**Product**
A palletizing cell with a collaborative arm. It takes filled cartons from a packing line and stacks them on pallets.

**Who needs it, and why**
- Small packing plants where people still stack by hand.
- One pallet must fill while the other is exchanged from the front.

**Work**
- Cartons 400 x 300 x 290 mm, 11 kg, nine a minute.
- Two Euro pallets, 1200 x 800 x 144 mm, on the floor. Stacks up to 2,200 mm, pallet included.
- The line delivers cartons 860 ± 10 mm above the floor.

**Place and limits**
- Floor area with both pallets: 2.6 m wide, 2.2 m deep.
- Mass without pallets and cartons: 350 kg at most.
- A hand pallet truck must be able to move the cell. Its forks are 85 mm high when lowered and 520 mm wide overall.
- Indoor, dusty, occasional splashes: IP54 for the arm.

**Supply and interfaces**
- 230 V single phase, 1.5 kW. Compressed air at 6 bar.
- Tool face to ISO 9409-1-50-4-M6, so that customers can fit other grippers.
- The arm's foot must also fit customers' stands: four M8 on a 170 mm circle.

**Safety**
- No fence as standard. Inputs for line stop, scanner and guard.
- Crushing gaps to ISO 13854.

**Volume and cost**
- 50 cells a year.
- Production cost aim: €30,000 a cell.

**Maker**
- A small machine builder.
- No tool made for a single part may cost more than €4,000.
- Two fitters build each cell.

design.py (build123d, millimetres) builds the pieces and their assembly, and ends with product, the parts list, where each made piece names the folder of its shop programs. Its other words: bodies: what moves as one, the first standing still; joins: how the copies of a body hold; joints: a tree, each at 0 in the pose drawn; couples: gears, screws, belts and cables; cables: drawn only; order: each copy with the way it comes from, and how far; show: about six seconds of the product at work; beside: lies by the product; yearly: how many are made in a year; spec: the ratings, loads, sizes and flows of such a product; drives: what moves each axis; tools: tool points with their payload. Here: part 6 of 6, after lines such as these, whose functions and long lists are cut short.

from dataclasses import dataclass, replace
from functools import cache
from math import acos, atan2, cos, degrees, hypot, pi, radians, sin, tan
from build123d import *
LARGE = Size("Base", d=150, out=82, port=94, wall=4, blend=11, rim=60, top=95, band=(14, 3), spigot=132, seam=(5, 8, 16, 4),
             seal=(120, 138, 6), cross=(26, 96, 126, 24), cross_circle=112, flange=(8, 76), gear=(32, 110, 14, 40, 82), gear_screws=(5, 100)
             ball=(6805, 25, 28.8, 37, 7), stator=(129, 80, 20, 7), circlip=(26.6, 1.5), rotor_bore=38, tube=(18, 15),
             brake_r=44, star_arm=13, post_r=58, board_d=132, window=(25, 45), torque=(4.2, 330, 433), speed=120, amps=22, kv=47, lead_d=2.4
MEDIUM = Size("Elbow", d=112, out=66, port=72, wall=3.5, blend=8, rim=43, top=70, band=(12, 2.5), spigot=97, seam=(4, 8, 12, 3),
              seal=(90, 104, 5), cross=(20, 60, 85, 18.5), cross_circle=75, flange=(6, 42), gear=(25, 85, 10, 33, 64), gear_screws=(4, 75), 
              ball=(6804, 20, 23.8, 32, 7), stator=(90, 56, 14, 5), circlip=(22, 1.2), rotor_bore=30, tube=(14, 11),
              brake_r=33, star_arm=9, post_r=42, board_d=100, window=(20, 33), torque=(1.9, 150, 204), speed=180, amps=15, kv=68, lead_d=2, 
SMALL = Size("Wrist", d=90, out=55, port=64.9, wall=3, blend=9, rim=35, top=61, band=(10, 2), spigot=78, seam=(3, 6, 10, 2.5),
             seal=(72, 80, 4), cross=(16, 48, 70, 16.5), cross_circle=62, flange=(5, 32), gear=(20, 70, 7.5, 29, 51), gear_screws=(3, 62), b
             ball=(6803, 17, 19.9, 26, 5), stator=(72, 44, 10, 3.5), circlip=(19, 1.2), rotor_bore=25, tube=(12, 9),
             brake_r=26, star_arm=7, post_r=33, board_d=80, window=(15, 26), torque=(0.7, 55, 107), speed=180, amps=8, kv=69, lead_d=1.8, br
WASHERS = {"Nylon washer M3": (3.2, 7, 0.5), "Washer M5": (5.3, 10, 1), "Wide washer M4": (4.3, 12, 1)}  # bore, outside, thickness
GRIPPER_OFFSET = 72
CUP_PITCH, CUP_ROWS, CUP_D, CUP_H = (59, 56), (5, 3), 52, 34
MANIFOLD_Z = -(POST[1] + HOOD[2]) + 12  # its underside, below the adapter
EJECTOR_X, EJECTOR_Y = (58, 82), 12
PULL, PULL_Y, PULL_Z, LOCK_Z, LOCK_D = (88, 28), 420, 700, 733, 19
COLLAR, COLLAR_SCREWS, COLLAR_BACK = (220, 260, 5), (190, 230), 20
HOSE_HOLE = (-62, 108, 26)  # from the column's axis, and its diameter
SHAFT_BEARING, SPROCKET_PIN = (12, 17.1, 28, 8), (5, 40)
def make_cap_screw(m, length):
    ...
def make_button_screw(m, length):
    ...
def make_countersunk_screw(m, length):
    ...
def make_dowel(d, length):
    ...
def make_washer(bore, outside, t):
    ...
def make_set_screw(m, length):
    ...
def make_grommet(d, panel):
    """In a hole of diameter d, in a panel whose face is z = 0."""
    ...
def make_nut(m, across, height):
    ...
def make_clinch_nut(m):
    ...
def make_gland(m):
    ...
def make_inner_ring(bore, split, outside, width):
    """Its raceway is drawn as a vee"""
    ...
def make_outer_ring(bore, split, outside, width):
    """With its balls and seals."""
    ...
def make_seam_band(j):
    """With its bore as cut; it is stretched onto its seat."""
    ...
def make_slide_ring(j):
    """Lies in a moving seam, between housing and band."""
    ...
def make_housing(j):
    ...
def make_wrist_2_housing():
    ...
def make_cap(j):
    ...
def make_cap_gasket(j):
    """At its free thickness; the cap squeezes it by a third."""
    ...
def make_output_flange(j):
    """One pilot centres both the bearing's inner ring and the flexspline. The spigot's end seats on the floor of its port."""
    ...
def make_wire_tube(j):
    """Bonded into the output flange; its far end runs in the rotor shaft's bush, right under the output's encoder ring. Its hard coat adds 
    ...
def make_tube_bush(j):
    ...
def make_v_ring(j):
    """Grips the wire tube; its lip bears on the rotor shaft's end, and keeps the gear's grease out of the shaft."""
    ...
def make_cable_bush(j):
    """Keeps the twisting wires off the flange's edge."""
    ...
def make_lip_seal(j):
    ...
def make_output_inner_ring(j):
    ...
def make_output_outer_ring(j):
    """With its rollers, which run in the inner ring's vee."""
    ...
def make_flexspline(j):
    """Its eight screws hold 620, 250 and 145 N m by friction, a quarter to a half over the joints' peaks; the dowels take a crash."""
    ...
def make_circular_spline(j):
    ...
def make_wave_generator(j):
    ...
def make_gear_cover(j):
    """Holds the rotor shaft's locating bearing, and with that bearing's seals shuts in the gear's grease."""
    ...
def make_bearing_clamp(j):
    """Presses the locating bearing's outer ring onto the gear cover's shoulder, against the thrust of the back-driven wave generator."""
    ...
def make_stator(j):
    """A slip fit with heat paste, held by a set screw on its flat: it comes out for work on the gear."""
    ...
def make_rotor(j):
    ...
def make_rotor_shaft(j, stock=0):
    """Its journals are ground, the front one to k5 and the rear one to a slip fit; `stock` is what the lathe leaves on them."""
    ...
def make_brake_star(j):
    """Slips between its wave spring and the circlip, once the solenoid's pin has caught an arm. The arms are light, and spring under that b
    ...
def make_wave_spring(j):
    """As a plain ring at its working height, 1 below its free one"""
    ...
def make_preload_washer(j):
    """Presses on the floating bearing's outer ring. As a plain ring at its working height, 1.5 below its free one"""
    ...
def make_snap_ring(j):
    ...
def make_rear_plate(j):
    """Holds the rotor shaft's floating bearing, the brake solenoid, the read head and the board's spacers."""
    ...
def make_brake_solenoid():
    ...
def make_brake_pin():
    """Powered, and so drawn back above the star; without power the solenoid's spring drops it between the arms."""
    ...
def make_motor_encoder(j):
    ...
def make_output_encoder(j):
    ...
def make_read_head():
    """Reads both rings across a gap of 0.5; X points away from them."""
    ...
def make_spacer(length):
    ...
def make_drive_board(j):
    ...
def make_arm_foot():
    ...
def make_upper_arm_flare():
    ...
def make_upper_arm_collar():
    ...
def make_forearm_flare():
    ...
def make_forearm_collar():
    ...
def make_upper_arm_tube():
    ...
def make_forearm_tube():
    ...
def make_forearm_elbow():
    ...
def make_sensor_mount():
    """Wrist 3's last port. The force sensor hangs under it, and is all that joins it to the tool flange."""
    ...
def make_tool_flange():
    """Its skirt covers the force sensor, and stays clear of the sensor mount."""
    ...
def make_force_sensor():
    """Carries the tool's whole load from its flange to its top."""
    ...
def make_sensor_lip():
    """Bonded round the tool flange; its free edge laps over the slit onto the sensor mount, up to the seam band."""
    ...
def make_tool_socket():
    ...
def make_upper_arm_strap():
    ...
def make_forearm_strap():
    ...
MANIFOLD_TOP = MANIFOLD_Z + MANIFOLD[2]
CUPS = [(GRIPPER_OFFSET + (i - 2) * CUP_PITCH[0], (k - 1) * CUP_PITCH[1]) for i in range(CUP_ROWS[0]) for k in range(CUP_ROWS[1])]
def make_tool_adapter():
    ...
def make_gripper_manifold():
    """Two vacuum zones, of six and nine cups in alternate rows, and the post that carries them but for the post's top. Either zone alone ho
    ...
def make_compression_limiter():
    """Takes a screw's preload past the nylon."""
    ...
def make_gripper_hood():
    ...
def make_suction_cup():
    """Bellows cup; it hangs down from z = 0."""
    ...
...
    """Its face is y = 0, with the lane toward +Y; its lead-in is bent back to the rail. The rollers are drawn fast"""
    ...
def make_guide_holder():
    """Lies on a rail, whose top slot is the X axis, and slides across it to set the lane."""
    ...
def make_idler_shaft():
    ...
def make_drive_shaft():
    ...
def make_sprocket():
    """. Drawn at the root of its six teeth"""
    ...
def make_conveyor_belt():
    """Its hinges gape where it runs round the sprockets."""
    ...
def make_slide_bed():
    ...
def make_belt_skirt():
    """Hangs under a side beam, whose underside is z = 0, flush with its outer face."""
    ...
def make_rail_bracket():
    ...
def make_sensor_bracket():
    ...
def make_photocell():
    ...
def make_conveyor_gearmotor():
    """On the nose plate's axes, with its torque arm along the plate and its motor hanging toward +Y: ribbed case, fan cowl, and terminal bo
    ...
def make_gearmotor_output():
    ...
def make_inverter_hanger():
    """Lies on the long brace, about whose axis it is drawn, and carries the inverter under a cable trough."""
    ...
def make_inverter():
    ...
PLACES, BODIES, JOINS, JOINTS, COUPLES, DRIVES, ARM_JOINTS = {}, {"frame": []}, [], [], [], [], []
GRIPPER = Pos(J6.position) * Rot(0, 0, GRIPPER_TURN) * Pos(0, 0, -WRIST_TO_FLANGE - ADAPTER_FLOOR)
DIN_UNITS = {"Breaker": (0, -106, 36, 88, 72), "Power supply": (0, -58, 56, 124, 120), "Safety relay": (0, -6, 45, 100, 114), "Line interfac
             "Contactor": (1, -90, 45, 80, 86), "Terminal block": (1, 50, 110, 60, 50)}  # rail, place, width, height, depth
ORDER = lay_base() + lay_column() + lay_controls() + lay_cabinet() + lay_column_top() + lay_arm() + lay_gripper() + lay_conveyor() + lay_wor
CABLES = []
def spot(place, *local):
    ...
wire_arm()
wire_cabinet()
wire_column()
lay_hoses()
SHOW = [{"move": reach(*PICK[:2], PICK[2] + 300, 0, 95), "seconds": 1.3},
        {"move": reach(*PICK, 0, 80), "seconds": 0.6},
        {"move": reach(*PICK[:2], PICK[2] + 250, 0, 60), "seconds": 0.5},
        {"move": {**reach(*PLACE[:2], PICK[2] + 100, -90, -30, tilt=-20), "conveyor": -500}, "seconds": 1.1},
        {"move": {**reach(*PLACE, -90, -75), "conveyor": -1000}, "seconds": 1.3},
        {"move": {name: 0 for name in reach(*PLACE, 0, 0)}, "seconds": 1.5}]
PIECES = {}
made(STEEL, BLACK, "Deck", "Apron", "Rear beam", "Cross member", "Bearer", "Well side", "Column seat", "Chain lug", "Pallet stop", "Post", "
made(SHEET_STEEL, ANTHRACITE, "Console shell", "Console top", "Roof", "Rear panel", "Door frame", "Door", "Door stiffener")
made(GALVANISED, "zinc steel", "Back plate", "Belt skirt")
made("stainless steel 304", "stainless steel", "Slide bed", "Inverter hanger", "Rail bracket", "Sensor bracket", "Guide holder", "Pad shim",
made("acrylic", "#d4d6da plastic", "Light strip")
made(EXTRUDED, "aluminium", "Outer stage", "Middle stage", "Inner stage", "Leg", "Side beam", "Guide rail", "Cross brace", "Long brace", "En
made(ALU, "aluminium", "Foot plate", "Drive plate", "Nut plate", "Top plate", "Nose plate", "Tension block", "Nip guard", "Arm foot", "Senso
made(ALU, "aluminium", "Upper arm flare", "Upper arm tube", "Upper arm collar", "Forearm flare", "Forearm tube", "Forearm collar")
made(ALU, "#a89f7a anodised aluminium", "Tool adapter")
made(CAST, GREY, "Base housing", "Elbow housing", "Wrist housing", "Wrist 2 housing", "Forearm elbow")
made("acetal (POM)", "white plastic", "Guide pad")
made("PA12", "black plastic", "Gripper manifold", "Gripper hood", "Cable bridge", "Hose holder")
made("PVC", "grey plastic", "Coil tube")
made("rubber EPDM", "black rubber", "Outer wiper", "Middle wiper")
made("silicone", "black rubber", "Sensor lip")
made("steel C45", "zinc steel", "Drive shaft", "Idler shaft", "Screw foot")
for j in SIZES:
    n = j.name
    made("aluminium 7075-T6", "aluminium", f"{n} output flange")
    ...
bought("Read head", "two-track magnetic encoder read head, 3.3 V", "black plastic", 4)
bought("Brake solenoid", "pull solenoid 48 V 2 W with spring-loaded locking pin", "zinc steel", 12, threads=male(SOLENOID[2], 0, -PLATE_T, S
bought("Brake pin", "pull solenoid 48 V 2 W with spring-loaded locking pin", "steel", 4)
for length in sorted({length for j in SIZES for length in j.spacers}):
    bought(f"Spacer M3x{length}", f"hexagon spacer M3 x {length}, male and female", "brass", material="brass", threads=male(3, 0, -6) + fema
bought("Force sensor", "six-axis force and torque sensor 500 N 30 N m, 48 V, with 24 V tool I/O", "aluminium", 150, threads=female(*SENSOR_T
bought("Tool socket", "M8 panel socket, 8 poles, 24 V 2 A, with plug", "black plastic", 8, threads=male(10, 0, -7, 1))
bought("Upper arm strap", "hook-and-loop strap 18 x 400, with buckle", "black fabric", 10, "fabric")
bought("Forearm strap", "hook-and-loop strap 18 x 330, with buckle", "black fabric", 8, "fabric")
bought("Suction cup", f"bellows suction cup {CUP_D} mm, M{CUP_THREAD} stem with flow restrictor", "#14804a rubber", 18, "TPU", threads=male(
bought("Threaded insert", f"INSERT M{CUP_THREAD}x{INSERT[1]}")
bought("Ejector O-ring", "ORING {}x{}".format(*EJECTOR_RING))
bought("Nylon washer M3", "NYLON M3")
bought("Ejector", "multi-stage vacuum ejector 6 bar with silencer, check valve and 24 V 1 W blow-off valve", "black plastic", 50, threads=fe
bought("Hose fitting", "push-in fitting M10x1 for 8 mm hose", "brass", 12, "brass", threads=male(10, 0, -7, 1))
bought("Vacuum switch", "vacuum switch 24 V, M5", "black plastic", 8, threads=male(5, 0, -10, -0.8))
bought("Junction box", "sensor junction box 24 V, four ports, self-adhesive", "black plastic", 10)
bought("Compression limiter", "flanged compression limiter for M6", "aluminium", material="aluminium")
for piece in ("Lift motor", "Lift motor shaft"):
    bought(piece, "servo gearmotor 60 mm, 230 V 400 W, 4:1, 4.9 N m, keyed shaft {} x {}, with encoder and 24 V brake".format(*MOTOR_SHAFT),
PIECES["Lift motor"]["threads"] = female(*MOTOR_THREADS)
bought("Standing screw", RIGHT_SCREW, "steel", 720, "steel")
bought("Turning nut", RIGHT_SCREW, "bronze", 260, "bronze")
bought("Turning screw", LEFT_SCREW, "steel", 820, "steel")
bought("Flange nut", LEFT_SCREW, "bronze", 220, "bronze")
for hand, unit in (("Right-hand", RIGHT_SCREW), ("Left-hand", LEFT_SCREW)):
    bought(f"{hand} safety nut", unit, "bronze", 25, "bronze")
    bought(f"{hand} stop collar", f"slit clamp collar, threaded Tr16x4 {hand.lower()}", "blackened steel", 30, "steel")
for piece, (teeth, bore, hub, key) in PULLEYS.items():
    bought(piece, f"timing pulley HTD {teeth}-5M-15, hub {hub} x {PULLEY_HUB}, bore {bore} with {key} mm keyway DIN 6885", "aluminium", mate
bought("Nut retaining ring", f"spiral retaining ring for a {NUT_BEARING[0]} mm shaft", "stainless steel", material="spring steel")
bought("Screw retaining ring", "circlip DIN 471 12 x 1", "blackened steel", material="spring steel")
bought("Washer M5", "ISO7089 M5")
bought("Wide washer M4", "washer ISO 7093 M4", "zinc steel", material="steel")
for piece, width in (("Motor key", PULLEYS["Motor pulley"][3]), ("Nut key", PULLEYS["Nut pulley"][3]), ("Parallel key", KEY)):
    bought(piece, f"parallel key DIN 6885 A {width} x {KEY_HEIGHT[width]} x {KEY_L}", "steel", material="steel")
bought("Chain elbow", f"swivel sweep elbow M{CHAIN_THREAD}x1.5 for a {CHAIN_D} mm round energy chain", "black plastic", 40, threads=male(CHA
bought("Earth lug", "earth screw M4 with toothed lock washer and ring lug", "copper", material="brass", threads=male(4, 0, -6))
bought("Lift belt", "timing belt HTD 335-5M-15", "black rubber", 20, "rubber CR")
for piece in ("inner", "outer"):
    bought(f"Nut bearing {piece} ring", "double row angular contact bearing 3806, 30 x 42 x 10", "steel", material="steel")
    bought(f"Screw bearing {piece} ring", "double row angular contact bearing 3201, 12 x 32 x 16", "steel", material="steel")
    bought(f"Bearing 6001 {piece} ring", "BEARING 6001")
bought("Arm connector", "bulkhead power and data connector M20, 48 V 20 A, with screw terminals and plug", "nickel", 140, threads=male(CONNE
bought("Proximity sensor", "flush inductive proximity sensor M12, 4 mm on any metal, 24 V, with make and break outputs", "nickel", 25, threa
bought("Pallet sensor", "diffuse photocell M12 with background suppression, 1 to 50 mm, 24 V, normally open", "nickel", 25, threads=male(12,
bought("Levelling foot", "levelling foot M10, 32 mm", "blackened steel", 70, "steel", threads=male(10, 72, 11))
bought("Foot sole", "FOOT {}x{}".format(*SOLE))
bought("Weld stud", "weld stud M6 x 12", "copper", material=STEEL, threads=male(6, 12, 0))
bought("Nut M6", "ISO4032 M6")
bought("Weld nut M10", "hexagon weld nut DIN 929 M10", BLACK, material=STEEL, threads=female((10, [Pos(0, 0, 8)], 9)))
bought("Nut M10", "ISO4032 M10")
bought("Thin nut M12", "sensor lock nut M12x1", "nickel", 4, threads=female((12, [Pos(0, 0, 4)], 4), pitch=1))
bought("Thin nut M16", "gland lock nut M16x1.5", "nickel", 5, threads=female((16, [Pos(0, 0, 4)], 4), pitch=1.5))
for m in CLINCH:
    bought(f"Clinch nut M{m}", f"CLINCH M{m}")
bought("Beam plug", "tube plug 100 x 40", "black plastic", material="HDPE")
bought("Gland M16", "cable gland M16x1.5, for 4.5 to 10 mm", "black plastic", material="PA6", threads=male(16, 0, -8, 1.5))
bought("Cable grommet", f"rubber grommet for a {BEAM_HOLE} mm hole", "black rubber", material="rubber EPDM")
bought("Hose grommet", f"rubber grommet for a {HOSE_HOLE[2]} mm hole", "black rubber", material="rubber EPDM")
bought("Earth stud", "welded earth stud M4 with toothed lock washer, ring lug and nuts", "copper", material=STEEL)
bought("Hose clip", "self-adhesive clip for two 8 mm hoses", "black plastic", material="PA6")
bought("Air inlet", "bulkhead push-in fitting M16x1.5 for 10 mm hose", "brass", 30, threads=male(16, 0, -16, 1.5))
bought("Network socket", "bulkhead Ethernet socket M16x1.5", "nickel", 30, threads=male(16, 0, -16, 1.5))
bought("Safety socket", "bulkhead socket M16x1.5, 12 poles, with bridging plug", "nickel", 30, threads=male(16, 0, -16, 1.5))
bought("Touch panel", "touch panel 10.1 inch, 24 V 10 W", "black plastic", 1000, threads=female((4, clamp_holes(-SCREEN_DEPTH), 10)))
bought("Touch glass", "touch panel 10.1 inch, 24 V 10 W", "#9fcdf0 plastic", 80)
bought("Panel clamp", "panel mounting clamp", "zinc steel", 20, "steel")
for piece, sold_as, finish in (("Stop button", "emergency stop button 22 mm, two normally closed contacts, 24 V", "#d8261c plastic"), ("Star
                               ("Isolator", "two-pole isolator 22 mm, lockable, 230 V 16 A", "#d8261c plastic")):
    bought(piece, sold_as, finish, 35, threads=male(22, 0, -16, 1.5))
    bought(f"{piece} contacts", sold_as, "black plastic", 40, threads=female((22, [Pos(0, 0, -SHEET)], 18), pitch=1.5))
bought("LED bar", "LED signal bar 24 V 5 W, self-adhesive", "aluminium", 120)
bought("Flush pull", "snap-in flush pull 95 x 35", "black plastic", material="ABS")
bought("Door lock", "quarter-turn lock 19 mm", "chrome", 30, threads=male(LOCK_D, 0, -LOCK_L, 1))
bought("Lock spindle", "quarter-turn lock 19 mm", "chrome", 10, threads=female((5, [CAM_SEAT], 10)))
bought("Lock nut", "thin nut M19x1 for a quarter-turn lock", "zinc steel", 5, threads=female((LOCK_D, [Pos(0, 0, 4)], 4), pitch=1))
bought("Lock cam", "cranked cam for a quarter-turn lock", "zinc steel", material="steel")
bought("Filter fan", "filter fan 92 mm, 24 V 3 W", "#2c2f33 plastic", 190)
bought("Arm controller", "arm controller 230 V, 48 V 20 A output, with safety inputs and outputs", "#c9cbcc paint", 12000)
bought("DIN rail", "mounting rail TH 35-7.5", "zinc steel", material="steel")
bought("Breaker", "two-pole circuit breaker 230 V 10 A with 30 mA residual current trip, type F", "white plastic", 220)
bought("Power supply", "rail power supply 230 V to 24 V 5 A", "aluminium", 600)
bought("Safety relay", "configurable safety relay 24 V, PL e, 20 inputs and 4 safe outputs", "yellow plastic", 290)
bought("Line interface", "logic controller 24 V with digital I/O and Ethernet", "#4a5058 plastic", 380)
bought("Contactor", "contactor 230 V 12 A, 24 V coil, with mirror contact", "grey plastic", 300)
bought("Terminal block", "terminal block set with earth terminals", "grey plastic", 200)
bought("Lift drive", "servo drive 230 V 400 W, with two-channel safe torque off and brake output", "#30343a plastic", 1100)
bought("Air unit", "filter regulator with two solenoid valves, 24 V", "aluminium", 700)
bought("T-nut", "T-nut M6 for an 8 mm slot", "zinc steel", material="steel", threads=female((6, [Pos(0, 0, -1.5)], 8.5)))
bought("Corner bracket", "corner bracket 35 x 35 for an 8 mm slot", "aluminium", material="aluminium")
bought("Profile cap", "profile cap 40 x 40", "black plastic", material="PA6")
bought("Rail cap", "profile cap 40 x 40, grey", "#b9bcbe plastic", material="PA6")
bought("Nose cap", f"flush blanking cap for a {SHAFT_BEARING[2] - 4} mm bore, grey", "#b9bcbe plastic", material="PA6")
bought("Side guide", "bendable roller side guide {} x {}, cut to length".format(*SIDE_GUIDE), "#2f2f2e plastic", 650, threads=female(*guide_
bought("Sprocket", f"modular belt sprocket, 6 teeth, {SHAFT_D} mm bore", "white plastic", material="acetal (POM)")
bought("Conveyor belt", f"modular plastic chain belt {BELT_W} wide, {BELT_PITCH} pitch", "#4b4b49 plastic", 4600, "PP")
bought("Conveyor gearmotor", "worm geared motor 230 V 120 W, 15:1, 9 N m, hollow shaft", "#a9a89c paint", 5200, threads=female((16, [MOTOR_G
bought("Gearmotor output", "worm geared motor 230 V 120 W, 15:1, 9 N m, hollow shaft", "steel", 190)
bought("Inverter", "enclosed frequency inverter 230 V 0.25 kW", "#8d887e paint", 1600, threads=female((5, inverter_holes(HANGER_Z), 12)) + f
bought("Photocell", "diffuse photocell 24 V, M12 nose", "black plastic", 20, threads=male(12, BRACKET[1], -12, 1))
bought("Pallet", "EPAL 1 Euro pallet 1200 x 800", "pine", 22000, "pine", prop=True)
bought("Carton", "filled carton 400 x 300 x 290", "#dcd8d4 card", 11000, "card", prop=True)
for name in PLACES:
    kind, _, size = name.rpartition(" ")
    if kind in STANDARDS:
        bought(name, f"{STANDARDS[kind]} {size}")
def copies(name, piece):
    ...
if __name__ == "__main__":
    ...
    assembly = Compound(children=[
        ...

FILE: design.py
        *copies("Middle wiper", make_middle_wiper()),  # Middle wiper
        *copies("Outer stage", make_outer_stage()),  # Outer stage
        *copies("Outer wiper", make_outer_wiper()),  # Outer wiper
        *copies("Chain elbow", make_chain_elbow()),  # Chain elbow
        *copies("Hatch cover", make_hatch_cover()),  # Hatch cover
        *copies("Arm controller", make_arm_controller()),  # Arm controller
        *copies("DIN rail", make_din_rail()),  # DIN rail
        *copies("Back plate", make_back_plate()),  # Back plate
        *copies("Clinch nut M4", make_clinch_nut(4)),  # Clinch nut M4
        *copies("Hose clip", make_hose_clip()),  # Hose clip
        *copies("Lift drive", make_lift_drive()),  # Lift drive
        *copies("Air unit", make_air_unit()),  # Air unit
        *copies("Breaker", make_din_unit(*DIN_UNITS["Breaker"][2:])),  # Breaker
        *copies("Power supply", make_din_unit(*DIN_UNITS["Power supply"][2:])),  # Power supply
        *copies("Safety relay", make_din_unit(*DIN_UNITS["Safety relay"][2:])),  # Safety relay
        *copies("Line interface", make_din_unit(*DIN_UNITS["Line interface"][2:])),  # Line interface
        *copies("Contactor", make_din_unit(*DIN_UNITS["Contactor"][2:])),  # Contactor
        *copies("Terminal block", make_din_unit(*DIN_UNITS["Terminal block"][2:])),  # Terminal block
        *copies("Nut M6", make_nut(6, 10, 5.2)),  # Nut M6
        *copies("Roof", make_roof()),  # Roof
        *copies("Rear panel", make_rear_panel()),  # Rear panel
        *copies("Console top", make_console_top()),  # Console top
        *copies("Console shell", make_console_shell()),  # Console shell
        *copies("Door frame", make_door_frame()),  # Door frame
        *copies("LED bar", make_led_bar()),  # LED bar
        *copies("Light strip", make_light_strip()),  # Light strip
        *copies("Touch panel", make_touch_panel()),  # Touch panel
        *copies("Touch glass", make_touch_glass()),  # Touch glass
        *copies("Panel clamp", make_panel_clamp()),  # Panel clamp
        *copies("Stop button", make_stop_button()),  # Stop button
        *copies("Stop button contacts", make_contact_block()),  # Stop button contacts
        *copies("Start button", make_start_button()),  # Start button
        *copies("Start button contacts", make_contact_block()),  # Start button contacts
        *copies("Isolator", make_isolator()),  # Isolator
        *copies("Isolator contacts", make_contact_block()),  # Isolator contacts
        *copies("Filter fan", make_filter_fan()),  # Filter fan
        *copies("Gland M16", make_gland(16)),  # Gland M16
        *copies("Thin nut M16", make_nut(16, 20, 4)),  # Thin nut M16
        *copies("Air inlet", make_bulkhead()),  # Air inlet
        *copies("Network socket", make_bulkhead()),  # Network socket
        *copies("Safety socket", make_bulkhead()),  # Safety socket
        *copies("Door", make_door()),  # Door
        *copies("Door stiffener", make_door_stiffener()),  # Door stiffener
        *copies("Flush pull", make_flush_pull()),  # Flush pull
        *copies("Door lock", make_door_lock()),  # Door lock
        *copies("Lock spindle", make_lock_spindle()),  # Lock spindle
        *copies("Lock nut", make_nut(LOCK_D, 22, 4)),  # Lock nut
        *copies("Lock cam", make_lock_cam()),  # Lock cam
        *copies("Roof collar", make_roof_collar()),  # Roof collar

        *copies("Hose grommet", make_grommet(HOSE_HOLE[2], COLLAR[2])),  # Hose grommet
        *copies("Top plate", make_top_plate()),  # Top plate
        *copies("Hose holder", make_hose_holder()),  # Hose holder
        *copies("Arm connector", make_arm_connector()),  # Arm connector
        *copies("Arm foot", make_arm_foot()),  # Arm foot
        *copies("Base housing", make_housing(LARGE)),  # Base housing
        *copies("Base output flange", make_output_flange(LARGE)),  # Base output flange
        *copies("Base flexspline", make_flexspline(LARGE)),  # Base flexspline
        *copies("Base output inner ring", make_output_inner_ring(LARGE)),  # Base output inner ring
        *copies("Base wire tube", make_wire_tube(LARGE)),  # Base wire tube
        *copies("Base cable bush", make_cable_bush(LARGE)),  # Base cable bush
        *copies("Base output outer ring", make_output_outer_ring(LARGE)),  # Base output outer ring
        *copies("Base lip seal", make_lip_seal(LARGE)),  # Base lip seal
        *copies("Base slide ring", make_slide_ring(LARGE)),  # Base slide ring
        *copies("Base V-ring", make_v_ring(LARGE)),  # Base V-ring
        *copies("Base rotor shaft", make_rotor_shaft(LARGE)),  # Base rotor shaft
        *copies("Base gear cover", make_gear_cover(LARGE)),  # Base gear cover
        *copies("Base bearing clamp", make_bearing_clamp(LARGE)),  # Base bearing clamp
        *copies("Base rear plate", make_rear_plate(LARGE)),  # Base rear plate
        *copies("Base rotor", make_rotor(LARGE)),  # Base rotor
        *copies("Base wave generator", make_wave_generator(LARGE)),  # Base wave generator
        *copies("Bearing 6805 inner ring", make_inner_ring(*LARGE.ball[1:])),  # Bearing 6805 inner ring
        *copies("Bearing 6805 outer ring", make_outer_ring(*LARGE.ball[1:])),  # Bearing 6805 outer ring
        *copies("Base tube bush", make_tube_bush(LARGE)),  # Base tube bush
        *copies("Base stator", make_stator(LARGE)),  # Base stator
        *copies("Base brake star", make_brake_star(LARGE)),  # Base brake star
        *copies("Base wave spring", make_wave_spring(LARGE)),  # Base wave spring
        *copies("Base circular spline", make_circular_spline(LARGE)),  # Base circular spline
        *copies("Base snap ring", make_snap_ring(LARGE)),  # Base snap ring
        *copies("Base preload washer", make_preload_washer(LARGE)),  # Base preload washer
        *copies("Base motor encoder", make_motor_encoder(LARGE)),  # Base motor encoder
        *copies("Base output encoder", make_output_encoder(LARGE)),  # Base output encoder
        *copies("Read head", make_read_head()),  # Read head
        *copies("Brake solenoid", make_brake_solenoid()),  # Brake solenoid
        *copies("Brake pin", make_brake_pin()),  # Brake pin
        *copies("Spacer M3x15", make_spacer(15)),  # Spacer M3x15
        *copies("Base drive board", make_drive_board(LARGE)),  # Base drive board
        *copies("Spacer M3x8", make_spacer(8)),  # Spacer M3x8
        *copies("Base seam band", make_seam_band(LARGE)),  # Base seam band
        *copies("Upper arm tube", make_upper_arm_tube()),  # Upper arm tube
        *copies("Upper arm flare", make_upper_arm_flare()),  # Upper arm flare
        *copies("Upper arm collar", make_upper_arm_collar()),  # Upper arm collar
        *copies("Upper arm strap", make_upper_arm_strap()),  # Upper arm strap
        *copies("Elbow housing", make_housing(MEDIUM)),  # Elbow housing
        *copies("Forearm elbow", make_forearm_elbow()),  # Forearm elbow
        *copies("Elbow output flange", make_output_flange(MEDIUM)),  # Elbow output flange
        *copies("Elbow flexspline", make_flexspline(MEDIUM)),  # Elbow flexspline
        *copies("Elbow output inner ring", make_output_inner_ring(MEDIUM)),  # Elbow output inner ring
        *copies("Elbow wire tube", make_wire_tube(MEDIUM)),  # Elbow wire tube
        *copies("Elbow cable bush", make_cable_bush(MEDIUM)),  # Elbow cable bush
        *copies("Elbow output outer ring", make_output_outer_ring(MEDIUM)),  # Elbow output outer ring
        *copies("Elbow lip seal", make_lip_seal(MEDIUM)),  # Elbow lip seal
        *copies("Elbow slide ring", make_slide_ring(MEDIUM)),  # Elbow slide ring
        *copies("Elbow V-ring", make_v_ring(MEDIUM)),  # Elbow V-ring
        *copies("Elbow rotor shaft", make_rotor_shaft(MEDIUM)),  # Elbow rotor shaft
        *copies("Elbow gear cover", make_gear_cover(MEDIUM)),  # Elbow gear cover
        *copies("Elbow bearing clamp", make_bearing_clamp(MEDIUM)),  # Elbow bearing clamp
        *copies("Elbow rear plate", make_rear_plate(MEDIUM)),  # Elbow rear plate
        *copies("Elbow rotor", make_rotor(MEDIUM)),  # Elbow rotor
        *copies("Elbow wave generator", make_wave_generator(MEDIUM)),  # Elbow wave generator
        *copies("Bearing 6804 inner ring", make_inner_ring(*MEDIUM.ball[1:])),  # Bearing 6804 inner ring
        *copies("Bearing 6804 outer ring", make_outer_ring(*MEDIUM.ball[1:])),  # Bearing 6804 outer ring
        *copies("Elbow tube bush", make_tube_bush(MEDIUM)),  # Elbow tube bush
        *copies("Elbow stator", make_stator(MEDIUM)),  # Elbow stator
        *copies("Elbow brake star", make_brake_star(MEDIUM)),  # Elbow brake star
        *copies("Elbow wave spring", make_wave_spring(MEDIUM)),  # Elbow wave spring
        *copies("Elbow circular spline", make_circular_spline(MEDIUM)),  # Elbow circular spline
        *copies("Elbow snap ring", make_snap_ring(MEDIUM)),  # Elbow snap ring
        *copies("Elbow preload washer", make_preload_washer(MEDIUM)),  # Elbow preload washer
        *copies("Elbow motor encoder", make_motor_encoder(MEDIUM)),  # Elbow motor encoder
        *copies("Elbow output encoder", make_output_encoder(MEDIUM)),  # Elbow output encoder
        *copies("Elbow drive board", make_drive_board(MEDIUM)),  # Elbow drive board
        *copies("Elbow seam band", make_seam_band(MEDIUM)),  # Elbow seam band
        *copies("Forearm tube", make_forearm_tube()),  # Forearm tube
        *copies("Forearm flare", make_forearm_flare()),  # Forearm flare
        *copies("Forearm collar", make_forearm_collar()),  # Forearm collar
        *copies("Forearm strap", make_forearm_strap()),  # Forearm strap
        *copies("Wrist housing", make_housing(SMALL)),  # Wrist housing
        *copies("Wrist output flange", make_output_flange(SMALL)),  # Wrist output flange
        *copies("Wrist flexspline", make_flexspline(SMALL)),  # Wrist flexspline
        *copies("Wrist output inner ring", make_output_inner_ring(SMALL)),  # Wrist output inner ring
        *copies("Wrist wire tube", make_wire_tube(SMALL)),  # Wrist wire tube
        *copies("Wrist cable bush", make_cable_bush(SMALL)),  # Wrist cable bush
        *copies("Wrist output outer ring", make_output_outer_ring(SMALL)),  # Wrist output outer ring
        *copies("Wrist lip seal", make_lip_seal(SMALL)),  # Wrist lip seal
        *copies("Wrist slide ring", make_slide_ring(SMALL)),  # Wrist slide ring
        *copies("Wrist V-ring", make_v_ring(SMALL)),  # Wrist V-ring
        *copies("Wrist rotor shaft", make_rotor_shaft(SMALL)),  # Wrist rotor shaft
        *copies("Wrist gear cover", make_gear_cover(SMALL)),  # Wrist gear cover
        *copies("Wrist bearing clamp", make_bearing_clamp(SMALL)),  # Wrist bearing clamp
        *copies("Wrist rear plate", make_rear_plate(SMALL)),  # Wrist rear plate
        *copies("Wrist rotor", make_rotor(SMALL)),  # Wrist rotor
        *copies("Wrist wave generator", make_wave_generator(SMALL)),  # Wrist wave generator
        *copies("Bearing 6803 inner ring", make_inner_ring(*SMALL.ball[1:])),  # Bearing 6803 inner ring
        *copies("Bearing 6803 outer ring", make_outer_ring(*SMALL.ball[1:])),  # Bearing 6803 outer ring
        *copies("Wrist tube bush", make_tube_bush(SMALL)),  # Wrist tube bush
        *copies("Wrist stator", make_stator(SMALL)),  # Wrist stator
        *copies("Wrist brake star", make_brake_star(SMALL)),  # Wrist brake star
        *copies("Wrist wave spring", make_wave_spring(SMALL)),  # Wrist wave spring
        *copies("Wrist circular spline", make_circular_spline(SMALL)),  # Wrist circular spline
        *copies("Wrist snap ring", make_snap_ring(SMALL)),  # Wrist snap ring
        *copies("Wrist preload washer", make_preload_washer(SMALL)),  # Wrist preload washer
        *copies("Wrist motor encoder", make_motor_encoder(SMALL)),  # Wrist motor encoder
        *copies("Wrist output encoder", make_output_encoder(SMALL)),  # Wrist output encoder
        *copies("Spacer M3x12", make_spacer(12)),  # Spacer M3x12
        *copies("Wrist drive board", make_drive_board(SMALL)),  # Wrist drive board
        *copies("Wrist seam band", make_seam_band(SMALL)),  # Wrist seam band
        *copies("Wrist 2 housing", make_wrist_2_housing()),  # Wrist 2 housing
        *copies("Tool flange", make_tool_flange()),  # Tool flange
        *copies("Force sensor", make_force_sensor()),  # Force sensor
        *copies("Tool socket", make_tool_socket()),  # Tool socket
        *copies("Sensor mount", make_sensor_mount()),  # Sensor mount
        *copies("Sensor lip", make_sensor_lip()),  # Sensor lip
        *copies("Base cap gasket", make_cap_gasket(LARGE)),  # Base cap gasket
        *copies("Base cap", make_cap(LARGE)),  # Base cap
        *copies("Nylon washer M3", make_washer(*WASHERS["Nylon washer M3"])),  # Nylon washer M3
        *copies("Elbow cap gasket", make_cap_gasket(MEDIUM)),  # Elbow cap gasket
        *copies("Elbow cap", make_cap(MEDIUM)),  # Elbow cap
        *copies("Wrist cap gasket", make_cap_gasket(SMALL)),  # Wrist cap gasket
        *copies("Wrist cap", make_cap(SMALL)),  # Wrist cap
        *copies("Tool adapter", make_tool_adapter()),  # Tool adapter
        *copies("Gripper manifold", make_gripper_manifold()),  # Gripper manifold
        *copies("Threaded insert", make_threaded_insert()),  # Threaded insert
        *copies("Ejector O-ring", make_ejector_o_ring()),  # Ejector O-ring
        *copies("Ejector", make_ejector()),  # Ejector
        *copies("Vacuum switch", make_vacuum_switch()),  # Vacuum switch
        *copies("Junction box", make_junction_box()),  # Junction box
        *copies("Gripper hood", make_gripper_hood()),  # Gripper hood
        *copies("Hose fitting", make_hose_fitting()),  # Hose fitting
        *copies("Compression limiter", make_compression_limiter()),  # Compression limiter
        *copies("Suction cup", make_suction_cup()),  # Suction cup
        *copies("Leg", make_leg()),  # Leg
        *copies("Cross brace", make_cross_brace()),  # Cross brace
        *copies("Long brace", make_long_brace()),  # Long brace
        *copies("End stop", make_end_stop()),  # End stop
        *copies("Side beam", make_side_beam()),  # Side beam
        *copies("Guide rail", make_guide_rail()),  # Guide rail
        *copies("Corner bracket", make_corner_bracket()),  # Corner bracket
        *copies("T-nut", make_t_nut()),  # T-nut
        *copies("Inverter hanger", make_inverter_hanger()),  # Inverter hanger
        *copies("Inverter", make_inverter()),  # Inverter
        *copies("Slide bed", make_slide_bed()),  # Slide bed
        *copies("Belt skirt", make_belt_skirt()),  # Belt skirt
        *copies("Rail bracket", make_rail_bracket()),  # Rail bracket
        *copies("Side guide", make_side_guide()),  # Side guide
        *copies("Guide holder", make_guide_holder()),  # Guide holder
        *copies("Sensor bracket", make_sensor_bracket()),  # Sensor bracket
        *copies("Photocell", make_photocell()),  # Photocell
        *copies("Drive shaft", make_drive_shaft()),  # Drive shaft
        *copies("Sprocket", make_sprocket()),  # Sprocket
        *copies("Nose plate", make_nose_plate()),  # Nose plate
        *copies("Bearing 6001 inner ring", make_inner_ring(*SHAFT_BEARING)),  # Bearing 6001 inner ring
        *copies("Bearing 6001 outer ring", make_outer_ring(*SHAFT_BEARING)),  # Bearing 6001 outer ring
        *copies("Nip guard", make_nip_guard()),  # Nip guard
        *copies("Nose cap", make_nose_cap()),  # Nose cap
        *copies("Conveyor gearmotor", make_conveyor_gearmotor()),  # Conveyor gearmotor
        *copies("Gearmotor output", make_gearmotor_output()),  # Gearmotor output
        *copies("Idler shaft", make_idler_shaft()),  # Idler shaft
        *copies("Tension block", make_tension_block()),  # Tension block
        *copies("Conveyor belt", make_conveyor_belt()),  # Conveyor belt
        *copies("Profile cap", make_profile_cap()),  # Profile cap
        *copies("Rail cap", make_profile_cap()),  # Rail cap
        *copies("Front rail", make_front_rail()),  # Front rail
        *copies("Back rail", make_back_rail()),  # Back rail
        *copies("Leg sleeve", make_leg_sleeve()),  # Leg sleeve
        *copies("Link sleeve", make_link_sleeve()),  # Link sleeve
        *copies("End rail", make_end_rail()),  # End rail
        *copies("Gusset", make_gusset()),  # Gusset
        *copies("Pallet", make_pallet()),  # Pallet
        *copies("Carton", make_carton()),  # Carton
        *copies("Button screw M3x6", make_button_screw(3, 6)),  # Button screw M3x6
        *copies("Button screw M4x8", make_button_screw(4, 8)),  # Button screw M4x8
        *copies("Dowel 5x22", make_dowel(5, 22)),  # Dowel 5x22
        *copies("Set screw M4x6", make_set_screw(4, 6)),  # Set screw M4x6
        *copies("Button screw M4x12", make_button_screw(4, 12)),  # Button screw M4x12
        *copies("Cap screw M5x16", make_cap_screw(5, 16)),  # Cap screw M5x16
        *copies("Countersunk screw M5x12", make_countersunk_screw(5, 12)),  # Countersunk screw M5x12
        *copies("Button screw M4x6", make_button_screw(4, 6)),  # Button screw M4x6
        *copies("Cap screw M6x12", make_cap_screw(6, 12)),  # Cap screw M6x12
        *copies("Cap screw M4x10", make_cap_screw(4, 10)),  # Cap screw M4x10
        *copies("Cap screw M5x10", make_cap_screw(5, 10)),  # Cap screw M5x10
        *copies("Button screw M4x10", make_button_screw(4, 10)),  # Button screw M4x10
        *copies("Dowel 8x20", make_dowel(8, 20)),  # Dowel 8x20
        *copies("Cap screw M8x25", make_cap_screw(8, 25)),  # Cap screw M8x25
        *copies("Dowel 5x12", make_dowel(5, 12)),  # Dowel 5x12
        *copies("Dowel 4x16", make_dowel(4, 16)),  # Dowel 4x16
        *copies("Cap screw M5x25", make_cap_screw(5, 25)),  # Cap screw M5x25
        *copies("Cap screw M5x30", make_cap_screw(5, 30)),  # Cap screw M5x30
        *copies("Cap screw M8x20", make_cap_screw(8, 20)),  # Cap screw M8x20
        *copies("Cap screw M8x16", make_cap_screw(8, 16)),  # Cap screw M8x16
        *copies("Set screw M5x10", make_set_screw(5, 10)),  # Set screw M5x10
        *copies("Cap screw M3x25", make_cap_screw(3, 25)),  # Cap screw M3x25
        *copies("Cap screw M2.5x6", make_cap_screw(2.5, 6)),  # Cap screw M2.5x6
        *copies("Countersunk screw M5x16", make_countersunk_screw(5, 16)),  # Countersunk screw M5x16
        *copies("Dowel 3x12", make_dowel(3, 12)),  # Dowel 3x12
        *copies("Dowel 4x10", make_dowel(4, 10)),  # Dowel 4x10
        *copies("Cap screw M4x20", make_cap_screw(4, 20)),  # Cap screw M4x20
        *copies("Cap screw M6x16", make_cap_screw(6, 16)),  # Cap screw M6x16
        *copies("Cap screw M4x25", make_cap_screw(4, 25)),  # Cap screw M4x25
        *copies("Cap screw M3x20", make_cap_screw(3, 20)),  # Cap screw M3x20
        *copies("Countersunk screw M4x12", make_countersunk_screw(4, 12)),  # Countersunk screw M4x12
        *copies("Dowel 2.5x10", make_dowel(2.5, 10)),  # Dowel 2.5x10
        *copies("Dowel 3x8", make_dowel(3, 8)),  # Dowel 3x8
        *copies("Countersunk screw M3x10", make_countersunk_screw(3, 10)),  # Countersunk screw M3x10
        *copies("Cap screw M4x12", make_cap_screw(4, 12)),  # Cap screw M4x12
        *copies("Cap screw M3x8", make_cap_screw(3, 8)),  # Cap screw M3x8
        *copies("Dowel 6x12", make_dowel(6, 12)),  # Dowel 6x12
        *copies("Tapping screw 2.9x13", make_tapping_screw(2.9, 13)),  # Tapping screw 2.9x13
        *copies("Tapping screw 4.2x25", make_tapping_screw(4.2, 25)),  # Tapping screw 4.2x25
        *copies("Cap screw M6x70", make_cap_screw(6, 70)),  # Cap screw M6x70
        *copies("Cap screw M8x60", make_cap_screw(8, 60)),  # Cap screw M8x60
        *copies("Button screw M6x16", make_button_screw(6, 16)),  # Button screw M6x16
        *copies("Button screw M6x12", make_button_screw(6, 12)),  # Button screw M6x12
        *copies("Button screw M5x10", make_button_screw(5, 10)),  # Button screw M5x10
        *copies("Dowel 5x40", make_dowel(5, 40)),  # Dowel 5x40
        *copies("Cap screw M4x45", make_cap_screw(4, 45)),  # Cap screw M4x45
        *copies("Button screw M6x20", make_button_screw(6, 20)),  # Button screw M6x20
        *copies("Button screw M6x25", make_button_screw(6, 25)),  # Button screw M6x25
        *copies("Cap screw M10x80", make_cap_screw(10, 80)),  # Cap screw M10x80
    ])

product = {
    "name": "Cobot box palletizer",
    "yearly": 50,
    "pieces": PIECES,
    "bodies": BODIES,
    "joins": JOINS,
    "joints": JOINTS,
    "couples": COUPLES,
    "drives": DRIVES,
    "tools": [{"on": "Gripper manifold-1", "at": list((GRIPPER * Pos(GRIPPER_OFFSET, 0, MANIFOLD_Z - CUP_H)).position), "payload_kg": 11}],
    # Rails: 230 V AC, 6.5 A, from the mains gland through isolator and breaker to the terminal block. 48 V, 20 A, from the arm controller.
    # 24 V, 5 A, from the rail power supply. 12 V and 3.3 V, 0.3 A, from a converter on each drive board.
    # Joint motors (22, 15 and 8 A rms at peak torque), brake solenoids and read heads: each on its joint's drive board, by three phase leads, a pair and a signal lead.
    # Drive boards and force sensor: 48 V and RS-485 from the controller, by energy chain, coil cord, arm connector, and a loom from board to board (three wires a pole, two beyond the elbow).
    # Both vacuum switches and both blow-off valves: tool I/O of the force sensor, by tool socket and junction box. Ejectors: the air unit's two valves, by the hoses.
    # Lift motor with its encoder and brake: the lift drive, by the orange cable. Limit sensors: the lift drive's inputs, the upper by its make and the lower by its break output.
    # Both so conduct within the travel, and a broken lead stops the lift. The pallet sensors conduct only on a pallet.
    # Conveyor motor: the inverter, pallet sensors, touch panel, LED bars, the green button's lamp, valves and fans: the line interface, a 24 V cable each.
    # Safety relay, inputs of two channels each: stop button; the controller's safety outputs; three from the safety socket (line stop, scanner, guard).
    # Its outputs: both contactors (lift drive, inverter), whose mirror contacts it reads back; the controller's safety inputs (48 V); the lift drive's safe torque off and brake.
    # A stop button drops all of them. A protective stop of the arm, or a scanner or guard, halts the arm, takes the lift's torque off and drops its brake.
    # The green button only resets the relay; a cycle is started on the touch panel.
    # Inverter, motors, controller and lift drive are earthed by a core of their cables, each stage of the column by a lug.
    "cables": CABLES,
    "order": ORDER,
    "beside": ["Pallet-1", "Pallet-2"],
    "show": SHOW,
    "spec": {"grams": 300000, "volts": 230, "watts": 1500, "mates": [["Tool flange-1", "PCD 50"], ["Arm foot-1", "PCD 170"]],
             # The flows' 0.8 bar is below the room's pressure: the ejectors draw it from 6 bar of air
             "flows": [{"of": "air", "bar": 0.8, "in": list(spot(GRIPPER, *cup, MANIFOLD_Z - 2)), "out": list(spot(GRIPPER, x, 0, MANIFOLD_TOP + 3)), "bore": 3}
                       for cup, x in zip((CUPS[9], CUPS[-1]), EJECTOR_X)]},
}
